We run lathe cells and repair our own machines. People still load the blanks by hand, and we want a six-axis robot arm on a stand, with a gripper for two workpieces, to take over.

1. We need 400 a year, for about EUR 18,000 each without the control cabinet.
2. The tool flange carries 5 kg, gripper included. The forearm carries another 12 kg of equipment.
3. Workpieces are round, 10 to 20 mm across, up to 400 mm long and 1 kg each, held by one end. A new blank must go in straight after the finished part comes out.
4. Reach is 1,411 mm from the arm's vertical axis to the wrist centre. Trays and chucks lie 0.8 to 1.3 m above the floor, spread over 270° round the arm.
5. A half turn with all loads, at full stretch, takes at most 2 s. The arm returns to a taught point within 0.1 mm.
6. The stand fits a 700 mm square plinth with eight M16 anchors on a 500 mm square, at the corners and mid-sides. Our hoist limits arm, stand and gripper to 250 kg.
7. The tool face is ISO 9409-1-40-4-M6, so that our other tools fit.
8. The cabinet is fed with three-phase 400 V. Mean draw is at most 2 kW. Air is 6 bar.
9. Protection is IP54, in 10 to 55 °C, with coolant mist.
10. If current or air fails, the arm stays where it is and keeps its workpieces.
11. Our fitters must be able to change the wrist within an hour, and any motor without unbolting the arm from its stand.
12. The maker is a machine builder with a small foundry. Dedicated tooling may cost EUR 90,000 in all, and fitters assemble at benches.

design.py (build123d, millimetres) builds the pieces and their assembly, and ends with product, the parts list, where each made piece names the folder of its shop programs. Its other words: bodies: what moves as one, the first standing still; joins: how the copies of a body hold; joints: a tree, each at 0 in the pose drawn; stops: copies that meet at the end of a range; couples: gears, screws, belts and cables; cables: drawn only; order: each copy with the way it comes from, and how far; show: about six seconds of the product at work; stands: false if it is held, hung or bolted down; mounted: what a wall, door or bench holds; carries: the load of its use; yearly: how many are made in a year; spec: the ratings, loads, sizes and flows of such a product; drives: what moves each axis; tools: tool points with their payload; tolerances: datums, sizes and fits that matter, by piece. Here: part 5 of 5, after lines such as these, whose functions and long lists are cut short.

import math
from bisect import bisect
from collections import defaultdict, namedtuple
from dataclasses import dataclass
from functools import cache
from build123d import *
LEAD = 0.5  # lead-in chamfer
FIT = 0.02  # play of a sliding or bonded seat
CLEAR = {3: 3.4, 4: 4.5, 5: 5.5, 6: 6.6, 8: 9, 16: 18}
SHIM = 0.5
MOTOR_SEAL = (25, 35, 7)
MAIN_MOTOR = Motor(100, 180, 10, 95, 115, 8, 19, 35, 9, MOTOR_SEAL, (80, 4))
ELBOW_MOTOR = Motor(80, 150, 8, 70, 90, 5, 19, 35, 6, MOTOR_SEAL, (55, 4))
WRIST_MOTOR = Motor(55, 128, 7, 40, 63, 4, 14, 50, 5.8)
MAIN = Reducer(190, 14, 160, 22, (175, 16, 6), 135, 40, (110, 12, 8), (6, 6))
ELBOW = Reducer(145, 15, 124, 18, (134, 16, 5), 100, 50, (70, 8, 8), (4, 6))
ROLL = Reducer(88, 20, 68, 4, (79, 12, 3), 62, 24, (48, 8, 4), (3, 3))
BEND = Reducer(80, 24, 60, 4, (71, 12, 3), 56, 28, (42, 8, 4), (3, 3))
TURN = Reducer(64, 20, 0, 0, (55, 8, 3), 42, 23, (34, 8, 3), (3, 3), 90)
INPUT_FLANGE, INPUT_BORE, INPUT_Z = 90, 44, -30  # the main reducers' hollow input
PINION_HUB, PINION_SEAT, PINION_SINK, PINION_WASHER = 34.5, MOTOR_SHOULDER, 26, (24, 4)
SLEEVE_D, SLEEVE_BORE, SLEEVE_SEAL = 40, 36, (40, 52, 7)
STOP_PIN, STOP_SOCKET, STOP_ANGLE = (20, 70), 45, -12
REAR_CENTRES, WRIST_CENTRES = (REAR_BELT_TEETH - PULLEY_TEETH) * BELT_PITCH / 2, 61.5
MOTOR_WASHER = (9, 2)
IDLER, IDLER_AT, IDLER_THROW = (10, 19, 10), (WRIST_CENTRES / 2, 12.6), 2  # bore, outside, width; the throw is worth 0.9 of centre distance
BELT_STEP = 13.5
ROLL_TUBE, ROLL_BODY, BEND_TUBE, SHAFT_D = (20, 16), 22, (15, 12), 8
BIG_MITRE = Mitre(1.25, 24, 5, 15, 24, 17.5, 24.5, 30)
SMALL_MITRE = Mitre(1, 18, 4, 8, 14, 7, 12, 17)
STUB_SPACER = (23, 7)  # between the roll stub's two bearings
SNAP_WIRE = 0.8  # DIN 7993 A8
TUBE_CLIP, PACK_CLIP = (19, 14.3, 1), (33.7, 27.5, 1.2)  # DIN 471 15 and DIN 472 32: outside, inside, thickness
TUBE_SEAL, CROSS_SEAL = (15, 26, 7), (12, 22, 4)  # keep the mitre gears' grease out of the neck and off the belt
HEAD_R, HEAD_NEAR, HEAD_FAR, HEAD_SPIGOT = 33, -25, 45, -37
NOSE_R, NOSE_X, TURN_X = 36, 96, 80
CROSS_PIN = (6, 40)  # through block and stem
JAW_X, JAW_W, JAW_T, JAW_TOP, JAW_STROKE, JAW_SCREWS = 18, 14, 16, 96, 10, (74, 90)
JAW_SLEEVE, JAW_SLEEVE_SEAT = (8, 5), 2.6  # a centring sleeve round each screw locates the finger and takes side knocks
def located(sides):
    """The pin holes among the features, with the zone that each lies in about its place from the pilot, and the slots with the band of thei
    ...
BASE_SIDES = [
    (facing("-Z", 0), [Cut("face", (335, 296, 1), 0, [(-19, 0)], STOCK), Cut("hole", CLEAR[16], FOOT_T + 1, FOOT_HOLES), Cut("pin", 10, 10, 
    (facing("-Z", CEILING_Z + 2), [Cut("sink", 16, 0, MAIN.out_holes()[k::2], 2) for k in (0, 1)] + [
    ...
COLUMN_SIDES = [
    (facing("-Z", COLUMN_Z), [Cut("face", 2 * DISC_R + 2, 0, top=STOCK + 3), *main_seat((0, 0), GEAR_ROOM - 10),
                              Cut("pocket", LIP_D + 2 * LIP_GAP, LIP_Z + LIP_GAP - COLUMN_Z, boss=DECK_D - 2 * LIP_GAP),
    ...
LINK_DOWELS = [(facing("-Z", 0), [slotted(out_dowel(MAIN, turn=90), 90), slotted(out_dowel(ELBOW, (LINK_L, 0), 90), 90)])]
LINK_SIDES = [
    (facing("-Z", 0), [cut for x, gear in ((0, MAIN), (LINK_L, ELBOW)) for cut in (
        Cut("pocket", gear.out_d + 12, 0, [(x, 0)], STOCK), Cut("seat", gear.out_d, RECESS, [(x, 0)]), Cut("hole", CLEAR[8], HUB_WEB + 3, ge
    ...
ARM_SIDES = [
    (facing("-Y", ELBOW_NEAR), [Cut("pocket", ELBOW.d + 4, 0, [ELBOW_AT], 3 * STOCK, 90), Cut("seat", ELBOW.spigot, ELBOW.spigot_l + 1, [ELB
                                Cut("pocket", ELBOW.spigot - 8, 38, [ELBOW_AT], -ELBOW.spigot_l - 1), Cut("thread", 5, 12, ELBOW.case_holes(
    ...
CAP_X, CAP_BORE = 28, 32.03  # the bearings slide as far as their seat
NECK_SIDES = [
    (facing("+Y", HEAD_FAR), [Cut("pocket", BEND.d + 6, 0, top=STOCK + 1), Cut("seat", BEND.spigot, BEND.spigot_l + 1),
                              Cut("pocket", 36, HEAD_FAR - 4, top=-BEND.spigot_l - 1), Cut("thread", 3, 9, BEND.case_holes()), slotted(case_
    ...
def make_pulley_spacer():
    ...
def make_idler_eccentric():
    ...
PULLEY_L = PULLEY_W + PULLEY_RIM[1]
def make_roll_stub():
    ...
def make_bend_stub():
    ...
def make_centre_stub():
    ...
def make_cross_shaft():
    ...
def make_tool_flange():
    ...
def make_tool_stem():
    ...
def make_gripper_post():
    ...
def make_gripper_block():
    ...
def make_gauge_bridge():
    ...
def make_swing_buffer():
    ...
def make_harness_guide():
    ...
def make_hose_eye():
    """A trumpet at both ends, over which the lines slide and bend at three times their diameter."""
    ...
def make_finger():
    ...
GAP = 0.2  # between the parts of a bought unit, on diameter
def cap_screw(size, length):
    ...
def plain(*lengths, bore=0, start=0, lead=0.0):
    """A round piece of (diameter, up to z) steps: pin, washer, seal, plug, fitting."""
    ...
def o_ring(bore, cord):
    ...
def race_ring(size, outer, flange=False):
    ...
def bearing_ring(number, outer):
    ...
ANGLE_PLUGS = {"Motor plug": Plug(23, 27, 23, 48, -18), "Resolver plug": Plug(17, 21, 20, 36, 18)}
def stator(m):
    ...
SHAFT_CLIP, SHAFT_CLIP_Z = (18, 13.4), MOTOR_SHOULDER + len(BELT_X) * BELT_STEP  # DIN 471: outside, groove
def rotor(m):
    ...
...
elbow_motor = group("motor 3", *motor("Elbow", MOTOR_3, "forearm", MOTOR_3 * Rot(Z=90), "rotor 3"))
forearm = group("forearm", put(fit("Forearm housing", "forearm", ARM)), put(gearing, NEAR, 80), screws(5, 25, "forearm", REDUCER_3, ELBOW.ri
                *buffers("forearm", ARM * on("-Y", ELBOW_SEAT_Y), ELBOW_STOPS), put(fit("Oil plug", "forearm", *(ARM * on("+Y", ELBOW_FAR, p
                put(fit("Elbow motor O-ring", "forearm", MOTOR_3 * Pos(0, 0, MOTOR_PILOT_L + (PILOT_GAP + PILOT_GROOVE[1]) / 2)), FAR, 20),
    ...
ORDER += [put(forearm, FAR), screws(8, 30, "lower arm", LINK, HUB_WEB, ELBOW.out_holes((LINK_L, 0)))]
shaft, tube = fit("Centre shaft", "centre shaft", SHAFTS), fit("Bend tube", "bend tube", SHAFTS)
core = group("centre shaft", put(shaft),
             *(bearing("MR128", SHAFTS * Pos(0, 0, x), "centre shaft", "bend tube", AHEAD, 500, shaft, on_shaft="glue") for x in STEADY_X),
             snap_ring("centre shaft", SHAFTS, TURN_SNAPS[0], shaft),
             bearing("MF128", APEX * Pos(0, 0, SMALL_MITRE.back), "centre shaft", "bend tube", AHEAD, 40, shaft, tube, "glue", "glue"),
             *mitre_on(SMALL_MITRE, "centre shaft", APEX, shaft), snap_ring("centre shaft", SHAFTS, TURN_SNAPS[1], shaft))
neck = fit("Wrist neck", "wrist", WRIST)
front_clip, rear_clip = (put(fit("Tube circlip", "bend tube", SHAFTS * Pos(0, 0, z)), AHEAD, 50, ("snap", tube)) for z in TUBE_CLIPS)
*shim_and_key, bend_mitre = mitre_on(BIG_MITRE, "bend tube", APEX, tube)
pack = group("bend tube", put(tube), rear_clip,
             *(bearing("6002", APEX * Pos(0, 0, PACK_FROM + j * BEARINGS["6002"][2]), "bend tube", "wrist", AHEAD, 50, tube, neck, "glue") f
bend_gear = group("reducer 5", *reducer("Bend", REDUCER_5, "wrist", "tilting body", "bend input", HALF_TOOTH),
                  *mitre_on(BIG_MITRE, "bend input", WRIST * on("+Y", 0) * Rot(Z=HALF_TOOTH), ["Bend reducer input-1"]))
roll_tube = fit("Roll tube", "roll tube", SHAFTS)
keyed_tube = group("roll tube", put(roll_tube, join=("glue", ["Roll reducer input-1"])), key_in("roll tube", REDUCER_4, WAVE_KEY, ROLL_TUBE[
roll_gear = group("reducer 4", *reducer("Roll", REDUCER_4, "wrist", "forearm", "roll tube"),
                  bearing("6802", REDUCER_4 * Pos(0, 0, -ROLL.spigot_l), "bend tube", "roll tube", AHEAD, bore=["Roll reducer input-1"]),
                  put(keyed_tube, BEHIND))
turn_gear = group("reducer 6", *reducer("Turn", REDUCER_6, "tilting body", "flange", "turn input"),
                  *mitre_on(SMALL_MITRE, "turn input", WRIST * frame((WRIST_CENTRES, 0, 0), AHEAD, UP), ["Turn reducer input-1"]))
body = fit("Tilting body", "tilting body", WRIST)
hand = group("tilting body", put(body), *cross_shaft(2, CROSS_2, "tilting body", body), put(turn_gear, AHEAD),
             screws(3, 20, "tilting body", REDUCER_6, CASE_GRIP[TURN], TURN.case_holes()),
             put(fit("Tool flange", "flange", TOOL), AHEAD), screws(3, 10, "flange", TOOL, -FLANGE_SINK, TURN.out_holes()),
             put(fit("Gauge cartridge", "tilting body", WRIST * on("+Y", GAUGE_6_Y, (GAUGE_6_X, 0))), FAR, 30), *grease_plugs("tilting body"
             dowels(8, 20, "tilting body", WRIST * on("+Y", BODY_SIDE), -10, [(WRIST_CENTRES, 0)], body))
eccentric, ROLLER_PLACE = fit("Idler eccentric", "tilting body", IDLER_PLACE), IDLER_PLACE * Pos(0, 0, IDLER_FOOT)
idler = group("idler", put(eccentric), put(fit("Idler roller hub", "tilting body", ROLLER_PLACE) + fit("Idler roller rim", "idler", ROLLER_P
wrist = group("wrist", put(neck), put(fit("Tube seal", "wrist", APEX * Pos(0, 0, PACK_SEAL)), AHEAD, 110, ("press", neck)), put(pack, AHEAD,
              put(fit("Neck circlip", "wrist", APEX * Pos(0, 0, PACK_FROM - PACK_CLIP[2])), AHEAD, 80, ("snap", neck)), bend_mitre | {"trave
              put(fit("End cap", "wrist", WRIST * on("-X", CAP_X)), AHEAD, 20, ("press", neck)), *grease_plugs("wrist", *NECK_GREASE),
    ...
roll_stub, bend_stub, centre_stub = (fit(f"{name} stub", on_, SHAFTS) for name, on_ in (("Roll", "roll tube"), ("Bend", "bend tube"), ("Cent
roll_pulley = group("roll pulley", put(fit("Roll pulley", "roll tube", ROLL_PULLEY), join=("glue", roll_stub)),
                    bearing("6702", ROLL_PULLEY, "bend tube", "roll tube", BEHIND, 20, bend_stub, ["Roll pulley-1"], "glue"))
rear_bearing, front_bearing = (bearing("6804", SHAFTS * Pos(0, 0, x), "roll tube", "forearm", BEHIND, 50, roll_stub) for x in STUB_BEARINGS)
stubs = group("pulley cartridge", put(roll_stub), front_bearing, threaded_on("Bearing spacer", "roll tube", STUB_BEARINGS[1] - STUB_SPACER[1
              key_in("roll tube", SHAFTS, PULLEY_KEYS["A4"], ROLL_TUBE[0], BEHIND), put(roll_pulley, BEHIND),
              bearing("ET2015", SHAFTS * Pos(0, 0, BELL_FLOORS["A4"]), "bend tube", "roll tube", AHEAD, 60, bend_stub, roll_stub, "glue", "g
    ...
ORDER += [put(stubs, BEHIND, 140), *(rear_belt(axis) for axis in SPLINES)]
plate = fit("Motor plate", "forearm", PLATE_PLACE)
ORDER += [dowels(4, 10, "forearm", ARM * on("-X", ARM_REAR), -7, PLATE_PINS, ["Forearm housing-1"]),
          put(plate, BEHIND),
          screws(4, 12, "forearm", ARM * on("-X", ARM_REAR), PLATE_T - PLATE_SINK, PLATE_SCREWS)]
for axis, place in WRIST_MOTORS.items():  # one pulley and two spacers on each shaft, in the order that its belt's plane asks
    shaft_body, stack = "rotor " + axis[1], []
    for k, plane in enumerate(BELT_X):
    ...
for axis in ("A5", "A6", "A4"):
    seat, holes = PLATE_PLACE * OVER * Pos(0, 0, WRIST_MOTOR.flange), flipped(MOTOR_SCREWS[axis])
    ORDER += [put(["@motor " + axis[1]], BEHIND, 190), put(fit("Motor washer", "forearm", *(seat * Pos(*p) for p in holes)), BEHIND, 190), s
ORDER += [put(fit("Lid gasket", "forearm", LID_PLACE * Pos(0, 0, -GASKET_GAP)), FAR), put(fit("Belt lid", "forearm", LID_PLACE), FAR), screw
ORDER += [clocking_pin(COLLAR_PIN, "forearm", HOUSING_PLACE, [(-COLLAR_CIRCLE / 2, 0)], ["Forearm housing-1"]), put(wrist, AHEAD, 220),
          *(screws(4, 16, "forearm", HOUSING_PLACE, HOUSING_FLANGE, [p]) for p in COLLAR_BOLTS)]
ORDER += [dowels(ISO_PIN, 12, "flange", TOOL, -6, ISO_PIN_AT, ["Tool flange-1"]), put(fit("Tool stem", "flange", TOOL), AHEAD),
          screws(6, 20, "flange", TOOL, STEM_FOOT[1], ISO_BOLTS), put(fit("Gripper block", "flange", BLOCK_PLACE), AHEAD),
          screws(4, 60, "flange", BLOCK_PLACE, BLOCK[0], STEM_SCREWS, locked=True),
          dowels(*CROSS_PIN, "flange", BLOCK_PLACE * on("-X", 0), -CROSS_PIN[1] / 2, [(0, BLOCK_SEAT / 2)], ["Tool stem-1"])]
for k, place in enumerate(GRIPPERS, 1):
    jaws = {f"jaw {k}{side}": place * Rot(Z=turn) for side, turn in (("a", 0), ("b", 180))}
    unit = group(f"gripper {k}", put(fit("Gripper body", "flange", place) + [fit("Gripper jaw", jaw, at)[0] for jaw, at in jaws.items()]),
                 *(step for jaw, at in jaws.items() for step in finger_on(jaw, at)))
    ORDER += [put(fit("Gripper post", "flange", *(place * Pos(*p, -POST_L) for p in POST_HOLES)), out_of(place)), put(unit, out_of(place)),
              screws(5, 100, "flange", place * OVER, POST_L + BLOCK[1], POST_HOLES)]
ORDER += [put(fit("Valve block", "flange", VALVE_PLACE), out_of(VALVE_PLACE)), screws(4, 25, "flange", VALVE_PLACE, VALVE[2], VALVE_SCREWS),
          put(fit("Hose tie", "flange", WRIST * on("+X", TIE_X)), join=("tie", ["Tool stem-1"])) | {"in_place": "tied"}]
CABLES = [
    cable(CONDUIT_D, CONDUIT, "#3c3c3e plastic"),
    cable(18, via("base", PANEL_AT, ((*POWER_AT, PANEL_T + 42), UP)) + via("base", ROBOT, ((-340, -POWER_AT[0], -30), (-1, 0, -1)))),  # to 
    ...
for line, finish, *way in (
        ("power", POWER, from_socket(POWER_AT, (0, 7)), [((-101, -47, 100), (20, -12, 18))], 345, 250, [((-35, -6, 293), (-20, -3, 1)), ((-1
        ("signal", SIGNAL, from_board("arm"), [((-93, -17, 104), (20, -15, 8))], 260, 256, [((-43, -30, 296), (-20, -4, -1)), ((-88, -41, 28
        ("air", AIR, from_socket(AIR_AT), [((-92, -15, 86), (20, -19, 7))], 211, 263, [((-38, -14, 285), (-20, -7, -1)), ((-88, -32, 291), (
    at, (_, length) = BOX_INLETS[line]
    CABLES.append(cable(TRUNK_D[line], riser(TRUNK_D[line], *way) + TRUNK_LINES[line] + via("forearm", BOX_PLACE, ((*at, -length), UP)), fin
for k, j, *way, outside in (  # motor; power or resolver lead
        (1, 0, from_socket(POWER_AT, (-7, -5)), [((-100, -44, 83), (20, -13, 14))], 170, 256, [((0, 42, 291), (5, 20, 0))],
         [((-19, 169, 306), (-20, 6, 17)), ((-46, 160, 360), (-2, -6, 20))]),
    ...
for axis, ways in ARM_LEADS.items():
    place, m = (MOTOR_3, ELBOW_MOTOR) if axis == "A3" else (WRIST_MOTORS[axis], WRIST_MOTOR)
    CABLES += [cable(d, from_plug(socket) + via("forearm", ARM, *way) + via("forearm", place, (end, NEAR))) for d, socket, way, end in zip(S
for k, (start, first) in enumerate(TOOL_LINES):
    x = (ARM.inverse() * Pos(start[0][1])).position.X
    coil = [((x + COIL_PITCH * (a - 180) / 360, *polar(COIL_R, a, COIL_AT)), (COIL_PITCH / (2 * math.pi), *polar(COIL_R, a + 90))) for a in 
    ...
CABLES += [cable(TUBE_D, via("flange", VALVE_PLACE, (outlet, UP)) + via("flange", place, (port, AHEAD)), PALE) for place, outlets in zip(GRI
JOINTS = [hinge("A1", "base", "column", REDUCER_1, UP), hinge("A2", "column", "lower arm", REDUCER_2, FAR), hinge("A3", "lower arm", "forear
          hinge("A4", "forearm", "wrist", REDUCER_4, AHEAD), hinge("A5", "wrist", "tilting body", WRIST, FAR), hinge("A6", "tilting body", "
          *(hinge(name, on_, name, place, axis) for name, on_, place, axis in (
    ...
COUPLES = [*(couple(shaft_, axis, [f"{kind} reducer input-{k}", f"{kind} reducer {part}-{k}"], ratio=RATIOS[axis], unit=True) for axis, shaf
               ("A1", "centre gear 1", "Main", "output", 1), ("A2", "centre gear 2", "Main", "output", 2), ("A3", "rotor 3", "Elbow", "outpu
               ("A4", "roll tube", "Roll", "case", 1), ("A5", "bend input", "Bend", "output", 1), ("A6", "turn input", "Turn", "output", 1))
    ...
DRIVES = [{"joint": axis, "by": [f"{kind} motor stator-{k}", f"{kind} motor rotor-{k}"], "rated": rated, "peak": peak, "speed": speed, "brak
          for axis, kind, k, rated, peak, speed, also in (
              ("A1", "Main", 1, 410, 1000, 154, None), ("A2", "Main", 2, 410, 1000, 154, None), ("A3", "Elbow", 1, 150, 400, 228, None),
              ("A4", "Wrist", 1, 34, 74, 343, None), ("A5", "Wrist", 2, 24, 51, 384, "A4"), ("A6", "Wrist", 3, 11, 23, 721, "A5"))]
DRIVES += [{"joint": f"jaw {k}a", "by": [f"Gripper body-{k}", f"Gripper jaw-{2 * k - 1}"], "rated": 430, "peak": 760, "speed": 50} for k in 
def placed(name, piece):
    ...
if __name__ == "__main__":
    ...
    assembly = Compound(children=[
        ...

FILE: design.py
        *placed("Roll stub", make_roll_stub()),  # Roll stub
        *placed("Bend stub", make_bend_stub()),  # Bend stub
        *placed("Centre stub", make_centre_stub()),  # Centre stub
        *placed("Cross shaft", make_cross_shaft()),  # Cross shaft
        *placed("Idler eccentric", make_idler_eccentric()),  # Idler eccentric
        *placed("Pulley spacer", make_pulley_spacer()),  # Pulley spacer
        *placed("Swing buffer", make_swing_buffer()),  # Swing buffer
        *placed("Gauge bridge", make_gauge_bridge()),  # Gauge bridge
        *placed("Hose eye", make_hose_eye()),  # Hose eye
        *placed("Harness guide", make_harness_guide()),  # Harness guide
        *placed("Tool flange", make_tool_flange()),  # Tool flange
        *placed("Tool stem", make_tool_stem()),  # Tool stem
        *placed("Gripper block", make_gripper_block()),  # Gripper block
        *placed("Gripper post", make_gripper_post()),  # Gripper post
        *placed("Finger", make_finger()),  # Finger
        *placed("Main motor stator", stator(MAIN_MOTOR)),  # Main motor stator
        *placed("Main motor rotor", rotor(MAIN_MOTOR)),  # Main motor rotor
        *placed("Elbow motor stator", stator(ELBOW_MOTOR)),  # Elbow motor stator
        *placed("Elbow motor rotor", rotor(ELBOW_MOTOR)),  # Elbow motor rotor
        *placed("Wrist motor stator", stator(WRIST_MOTOR)),  # Wrist motor stator
        *placed("Wrist motor rotor", rotor(WRIST_MOTOR)),  # Wrist motor rotor
        *placed("Main reducer case", cycloid_case(MAIN)),  # Main reducer case
        *placed("Main reducer output", cycloid_carrier(MAIN, MAIN_SHAFT, INPUT_BORE)),  # Main reducer output
        *placed("Main reducer input", main_input()),  # Main reducer input
        *placed("Elbow reducer case", cycloid_case(ELBOW)),  # Elbow reducer case
        *placed("Elbow reducer output", cycloid_carrier(ELBOW, ELBOW_SHAFT, 0)),  # Elbow reducer output
        *placed("Elbow reducer input", elbow_input()),  # Elbow reducer input

        *placed("Roll reducer case", wave_case(ROLL)),  # Roll reducer case
        *placed("Roll reducer output", wave_cup(ROLL, WAVE_HUB + GAP)),  # Roll reducer output
        *placed("Roll reducer input", hollow_generator()),  # Roll reducer input
        *placed("Bend reducer case", wave_case(BEND)),  # Bend reducer case
        *placed("Bend reducer output", wave_cup(BEND)),  # Bend reducer output
        *placed("Bend reducer input", shaft_generator(BEND, BIG_MITRE, HEAD_FAR)),  # Bend reducer input
        *placed("Turn reducer case", wave_case(TURN)),  # Turn reducer case
        *placed("Turn reducer output", wave_cup(TURN)),  # Turn reducer output
        *placed("Turn reducer input", shaft_generator(TURN, SMALL_MITRE, TURN_X - WRIST_CENTRES)),  # Turn reducer input
        *placed("Bearing MR128 inner ring", bearing_ring("MR128", outer=False)),  # Bearing MR128 inner ring
        *placed("Bearing MR128 outer ring", bearing_ring("MR128", outer=True)),  # Bearing MR128 outer ring
        *placed("Bearing MF128 inner ring", bearing_ring("MF128", outer=False)),  # Bearing MF128 inner ring
        *placed("Bearing MF128 outer ring", bearing_ring("MF128", outer=True)),  # Bearing MF128 outer ring
        *placed("Bearing 698 inner ring", bearing_ring("698", outer=False)),  # Bearing 698 inner ring
        *placed("Bearing 698 outer ring", bearing_ring("698", outer=True)),  # Bearing 698 outer ring
        *placed("Bearing 608 inner ring", bearing_ring("608", outer=False)),  # Bearing 608 inner ring
        *placed("Bearing 608 outer ring", bearing_ring("608", outer=True)),  # Bearing 608 outer ring
        *placed("Bearing ET2015 inner ring", bearing_ring("ET2015", outer=False)),  # Bearing ET2015 inner ring
        *placed("Bearing ET2015 outer ring", bearing_ring("ET2015", outer=True)),  # Bearing ET2015 outer ring
        *placed("Bearing 6702 inner ring", bearing_ring("6702", outer=False)),  # Bearing 6702 inner ring
        *placed("Bearing 6702 outer ring", bearing_ring("6702", outer=True)),  # Bearing 6702 outer ring
        *placed("Bearing 6802 inner ring", bearing_ring("6802", outer=False)),  # Bearing 6802 inner ring
        *placed("Bearing 6802 outer ring", bearing_ring("6802", outer=True)),  # Bearing 6802 outer ring
        *placed("Bearing 6002 inner ring", bearing_ring("6002", outer=False)),  # Bearing 6002 inner ring
        *placed("Bearing 6002 outer ring", bearing_ring("6002", outer=True)),  # Bearing 6002 outer ring
        *placed("Bearing 6804 inner ring", bearing_ring("6804", outer=False)),  # Bearing 6804 inner ring
        *placed("Bearing 6804 outer ring", bearing_ring("6804", outer=True)),  # Bearing 6804 outer ring
        *placed("Bearing 6806 inner ring", bearing_ring("6806", outer=False)),  # Bearing 6806 inner ring
        *placed("Bearing 6806 outer ring", bearing_ring("6806", outer=True)),  # Bearing 6806 outer ring
        *placed("Bearing 6810 inner ring", bearing_ring("6810", outer=False)),  # Bearing 6810 inner ring
        *placed("Bearing 6810 outer ring", bearing_ring("6810", outer=True)),  # Bearing 6810 outer ring
        *placed("Bearing 6907 inner ring", bearing_ring("6907", outer=False)),  # Bearing 6907 inner ring
        *placed("Bearing 6907 outer ring", bearing_ring("6907", outer=True)),  # Bearing 6907 outer ring
        *placed("Large mitre gear", mitre_gear(BIG_MITRE)),  # Large mitre gear
        *placed("Small mitre gear", mitre_gear(SMALL_MITRE)),  # Small mitre gear
        *placed("Pulley", pulley(PULLEYS["Pulley"])),  # Pulley
        *placed("Motor pulley", pulley(PULLEYS["Motor pulley"])),  # Motor pulley
        *placed("Bend pulley", pulley(PULLEYS["Bend pulley"])),  # Bend pulley
        *placed("Roll pulley", pulley(PULLEYS["Roll pulley"])),  # Roll pulley
        *placed("Idler roller hub", race_ring(IDLER, outer=False)),  # Idler roller hub
        *placed("Idler roller rim", race_ring(IDLER, outer=True)),  # Idler roller rim
        *placed("Key", parallel_key()),  # Key
        *placed("Motor belt", belt(REAR_CENTRES)),  # Motor belt
        *placed("Wrist belt", belt(WRIST_CENTRES, [IDLER_AT])),  # Wrist belt
        *placed("Main reducer O-ring", o_ring(*O_RINGS["Main reducer O-ring"])),  # Main reducer O-ring
        *placed("Elbow reducer O-ring", o_ring(*O_RINGS["Elbow reducer O-ring"])),  # Elbow reducer O-ring
        *placed("Face O-ring", o_ring(*O_RINGS["Face O-ring"])),  # Face O-ring
        *placed("Main motor O-ring", o_ring(*O_RINGS["Main motor O-ring"])),  # Main motor O-ring
        *placed("Elbow motor O-ring", o_ring(*O_RINGS["Elbow motor O-ring"])),  # Elbow motor O-ring
        *placed("Sleeve seal", plain(SLEEVE_SEAL[1:], bore=SLEEVE_SEAL[0])),  # Sleeve seal
        *placed("Sleeve O-ring", o_ring(*O_RINGS["Sleeve O-ring"])),  # Sleeve O-ring
        *placed("Motor shaft seal", plain(MOTOR_SEAL[1:], bore=MOTOR_SEAL[0])),  # Motor shaft seal
        *placed("Cross shaft seal", plain(CROSS_SEAL[1:], bore=CROSS_SEAL[0])),  # Cross shaft seal
        *placed("Tube seal", plain(TUBE_SEAL[1:], bore=BEND_TUBE[0] - FIT)),  # Tube seal
        *placed("End cap", plain((CAP_BORE + FIT, 7))),  # End cap
        *placed("Circlip", circlip(23, 18)),  # Circlip
        *placed("Shaft circlip", circlip(*SHAFT_CLIP)),  # Shaft circlip
        *placed("Neck circlip", circlip(*PACK_CLIP)),  # Neck circlip
        *placed("Tube circlip", circlip(*TUBE_CLIP)),  # Tube circlip
        *placed("Oil plug", screw_plug(-8, (10, 0), (14, 3))),  # Oil plug
        *placed("Drain plug", screw_plug(-8, (10, 0))),  # Drain plug
        *placed("Grease plug", screw_plug(-6, (6, 0))),  # Grease plug
        *placed("Blanking plug", screw_plug(-8, (8, 0))),  # Blanking plug
        *placed("Breather plug", plain((20, 0), (24, 8), start=-10, bore=3, lead=LEAD)),  # Breather plug
        *placed("Stop pin", plain(STOP_PIN, lead=1)),  # Stop pin
        *placed("Stop buffer", stop_buffer()),  # Stop buffer
        *placed("Wrist buffer", wrist_buffer()),  # Wrist buffer
        *placed("Pinion washer", plain(PINION_WASHER, bore=6.4)),  # Pinion washer
        *placed("Foot washer", plain((30, 3), bore=17)),  # Foot washer
        *placed("Snap ring", o_ring(SHAFT_D - SNAP_WIRE, SNAP_WIRE)),  # Snap ring
        *placed("Shim", plain((10, SHIM), bore=SHAFT_D)),  # Shim
        *placed("Large shim", plain((20, SHIM), bore=BEND_TUBE[0])),  # Large shim
        *placed("Spacer ring", plain((17, BELT_STEP - PULLEY_L), bore=BEND_TUBE[0])),  # Spacer ring
        *placed("Bearing spacer", plain(STUB_SPACER, bore=ROLL_TUBE[0] + 0.1)),  # Bearing spacer
        *placed("Motor washer", plain(MOTOR_WASHER, bore=4.3)),  # Motor washer
        *placed("Lead gland", lead_gland()),  # Lead gland
        *placed("Harness clamp", worm_clamp()),  # Harness clamp
        *placed("Earth lug", earth_lug()),  # Earth lug
        *placed("Hose tie", hose_tie()),  # Hose tie
        *placed("Hose clip", hose_clip()),  # Hose clip
        *placed("Standoff", standoff()),  # Standoff
        *placed("Motor connector", plain((32, 0), (40, 6), (36, 30), (24, 42), start=-16, lead=1)),  # Motor connector
        *placed("Data connector", plain((20, 0), (26, 5), (23, 28), (14, 38), start=-16, lead=1)),  # Data connector
        *placed("Air inlet", plain((10, 0), (15, 5), (12, 26), start=-16, bore=4, lead=LEAD)),  # Air inlet
        *placed("Conduit elbow", conduit_elbow()),  # Conduit elbow
        *placed("Conduit fitting", conduit_fitting()),  # Conduit fitting
        *placed("Conduit clamp", conduit_clamp()),  # Conduit clamp
        *placed("Gauge cartridge", gauge_cartridge()),  # Gauge cartridge
        *placed("Distributor", distributor()),  # Distributor
        *placed("Motor plug", angle_plug(ANGLE_PLUGS["Motor plug"])),  # Motor plug
        *placed("Resolver plug", angle_plug(ANGLE_PLUGS["Resolver plug"])),  # Resolver plug
        *placed("Power plug", lead_plug()),  # Power plug
        *placed("Signal plug", lead_plug()),  # Signal plug
        *placed("Valve block", valve_block()),  # Valve block
        *placed("Gripper body", gripper_body()),  # Gripper body
        *placed("Gripper jaw", gripper_jaw()),  # Gripper jaw
        *placed("Centring sleeve", plain(JAW_SLEEVE, bore=CLEAR[5], lead=0.3)),  # Centring sleeve
        *placed("Diamond pin 3", diamond_pin(3)),  # Diamond pin 3
        *placed("Diamond pin 4", diamond_pin(4)),  # Diamond pin 4
        *placed("Diamond pin 6", diamond_pin(6)),  # Diamond pin 6
        *placed("Dowel 4x10", plain((4, 10), lead=LEAD)),  # Dowel 4x10
        *placed("Dowel 6x12", plain((6, 12), lead=LEAD)),  # Dowel 6x12
        *placed("Dowel 6x40", plain(CROSS_PIN, lead=LEAD)),  # Dowel 6x40
        *placed("Dowel 8x20", plain((8, 20), lead=LEAD)),  # Dowel 8x20
        *placed("Dowel 10x20", plain((10, 20), lead=LEAD)),  # Dowel 10x20
        *placed("Screw M3x6", cap_screw(3, 6)),  # Screw M3x6
        *placed("Screw M3x8", cap_screw(3, 8)),  # Screw M3x8
        *placed("Screw M3x10", cap_screw(3, 10)),  # Screw M3x10
        *placed("Screw M3x20", cap_screw(3, 20)),  # Screw M3x20
        *placed("Screw M3x25", cap_screw(3, 25)),  # Screw M3x25
        *placed("Screw M4x6", cap_screw(4, 6)),  # Screw M4x6
        *placed("Screw M4x10", cap_screw(4, 10)),  # Screw M4x10
        *placed("Screw M4x12", cap_screw(4, 12)),  # Screw M4x12
        *placed("Screw M4x16", cap_screw(4, 16)),  # Screw M4x16
        *placed("Screw M4x20", cap_screw(4, 20)),  # Screw M4x20
        *placed("Screw M4x20, thread lock", cap_screw(4, 20)),  # Screw M4x20, thread lock
        *placed("Screw M4x25", cap_screw(4, 25)),  # Screw M4x25
        *placed("Screw M4x50", cap_screw(4, 50)),  # Screw M4x50
        *placed("Screw M4x60, thread lock", cap_screw(4, 60)),  # Screw M4x60, thread lock
        *placed("Screw M5x12, thread lock", cap_screw(5, 12)),  # Screw M5x12, thread lock
        *placed("Screw M5x16", cap_screw(5, 16)),  # Screw M5x16
        *placed("Screw M5x25", cap_screw(5, 25)),  # Screw M5x25
        *placed("Screw M5x100", cap_screw(5, 100)),  # Screw M5x100
        *placed("Screw M6x16, thread lock", cap_screw(6, 16)),  # Screw M6x16, thread lock
        *placed("Screw M6x20", cap_screw(6, 20)),  # Screw M6x20
        *placed("Screw M6x25", cap_screw(6, 25)),  # Screw M6x25
        *placed("Screw M6x30, thread lock", cap_screw(6, 30)),  # Screw M6x30, thread lock
        *placed("Screw M8x25", cap_screw(8, 25)),  # Screw M8x25
        *placed("Screw M8x30", cap_screw(8, 30)),  # Screw M8x30
        *placed("Screw M16x35", cap_screw(16, 35)),  # Screw M16x35
    ])

product = {
    "name": "Six-axis industrial robot arm with double gripper, on its pedestal",
    "yearly": 400,
    "pieces": PIECES,
    "bodies": dict(BODIES),
    "joins": JOINS,
    "joints": JOINTS,
    "couples": COUPLES,
    "drives": DRIVES,
    # The axes end at the controller's limits; the buffers of axes 1, 2, 3 and 5 lie beyond those.
    "stops": [{"joint": f"jaw {k}{side}", "at": at, "between": [f"Gripper jaw-{2 * k - 1 + j}", f"Gripper body-{k}"]} for k in (1, 2) for j, side in enumerate("ab") for at in (0, JAW_STROKE)],
    "tools": [{"on": "Tool flange-1", "at": tuple(TOOL.position), "payload_kg": 5}],  # the 5 kg include the double gripper's 2.8 kg

    # Rails, all from the cabinet, whose two-channel stop circuit takes the torque off the drives and the 24 V off the brakes:
    #   Motor connector: six drive outputs, 3 x 400 V and earth, peak 10.5 A (axes 1, 2), 5.7 A (axis 3), 2.7 A (axes 4 to 6); brakes 24 V, 3.2 A in all.
    #   Data connector: 24 V 0.5 A for the resolver board and the tool, RS-485 pair. The board makes 5 V and 3.3 V from it.
    #   The cabinet's battery keeps this 24 V up until the brakes have stopped the arm; the board then writes the turn counts to its FRAM.
    #   Tool 24 V (two valves and four jaw sensors, 0.12 A): from the board's 0.17 A limiter, ahead of the hold-up diode. A short there is folded back, switched off and reported.
    #   Air inlet: 6 bar, by the 6 mm hose through the distributor to the valve block on the tool.
    # Motors and brakes 1, 2: a 10 mm lead each (0.75 mm2) to the M23 plug. Resolvers and winding sensors 1, 2: a 6 mm lead each, from the M17 plug to J2 and J3 of the board.
    # Motors and brakes 3 to 6: the 13 mm trunk to the distributor, then a 7 mm lead each, with an M12 plug.
    # Resolvers and winding sensors 3 to 6, valves and jaw sensors: the 12 mm trunk from J4 to the distributor, then a 6 mm lead to each motor and to the valve block, with an M12 plug.
    # Each gripper has two 4 mm tubes and a 4 mm sensor lead from the valve block.
    # Each drive limits its motor's current and trips on the winding thermistor, which the board reports. The fuses are in the cabinet.
    # Earth: a core in each motor lead, and a wire each from the motor connector to the base and to the connector plate.
    "cables": CABLES,
    "order": ORDER,
    "show": [{"move": {"A1": -55, "A2": 32, "A3": 8, "A5": -40, "jaw 1a": JAW_STROKE}, "seconds": 1.1},  # to the tray
             {"move": {"jaw 1a": 0}, "seconds": 0.3},  # take a blank
             {"move": {"A1": 20, "A2": -25, "A3": -10, "A4": 90, "A5": 55, "A6": -120, "jaw 2a": JAW_STROKE}, "seconds": 1.1},
             {"move": {"A1": 105, "A2": 28, "A3": -22, "A4": 0, "A5": -6, "A6": -90}, "seconds": 1.1},  # into the machine
             {"move": {"jaw 2a": 0}, "seconds": 0.3},  # take the finished part
             {"move": {"A6": 0}, "seconds": 0.5},
             {"move": {"jaw 1a": JAW_STROKE}, "seconds": 0.3},  # leave the blank
             {"move": {"A1": 0, "A2": 0, "A3": 0, "A5": 0, "jaw 1a": 0}, "seconds": 1.3}],
    "tolerances": {"Base": located(BASE_SIDES), "Column": located(COLUMN_SIDES), "Lower arm": located(LINK_SIDES + LINK_DOWELS), "Forearm housing": located(ARM_SIDES),
                   "Wrist neck": located(NECK_SIDES)},
    "stands": False,
    "mounted": ["Floor plate-1"],  # on eight M16 anchors, which belong to the floor
    "carries": [{"on": ["Tool flange-1"], "newtons": 50}, {"on": ["Forearm housing-1"], "newtons": 120}],
    "spec": {"grams": 225000, "volts": 400, "watts": 2000, "ip": 54, "ambient": 55, "celsius": [10, 55], "mates": [["Tool flange-1", "PCD 40"]]},
}
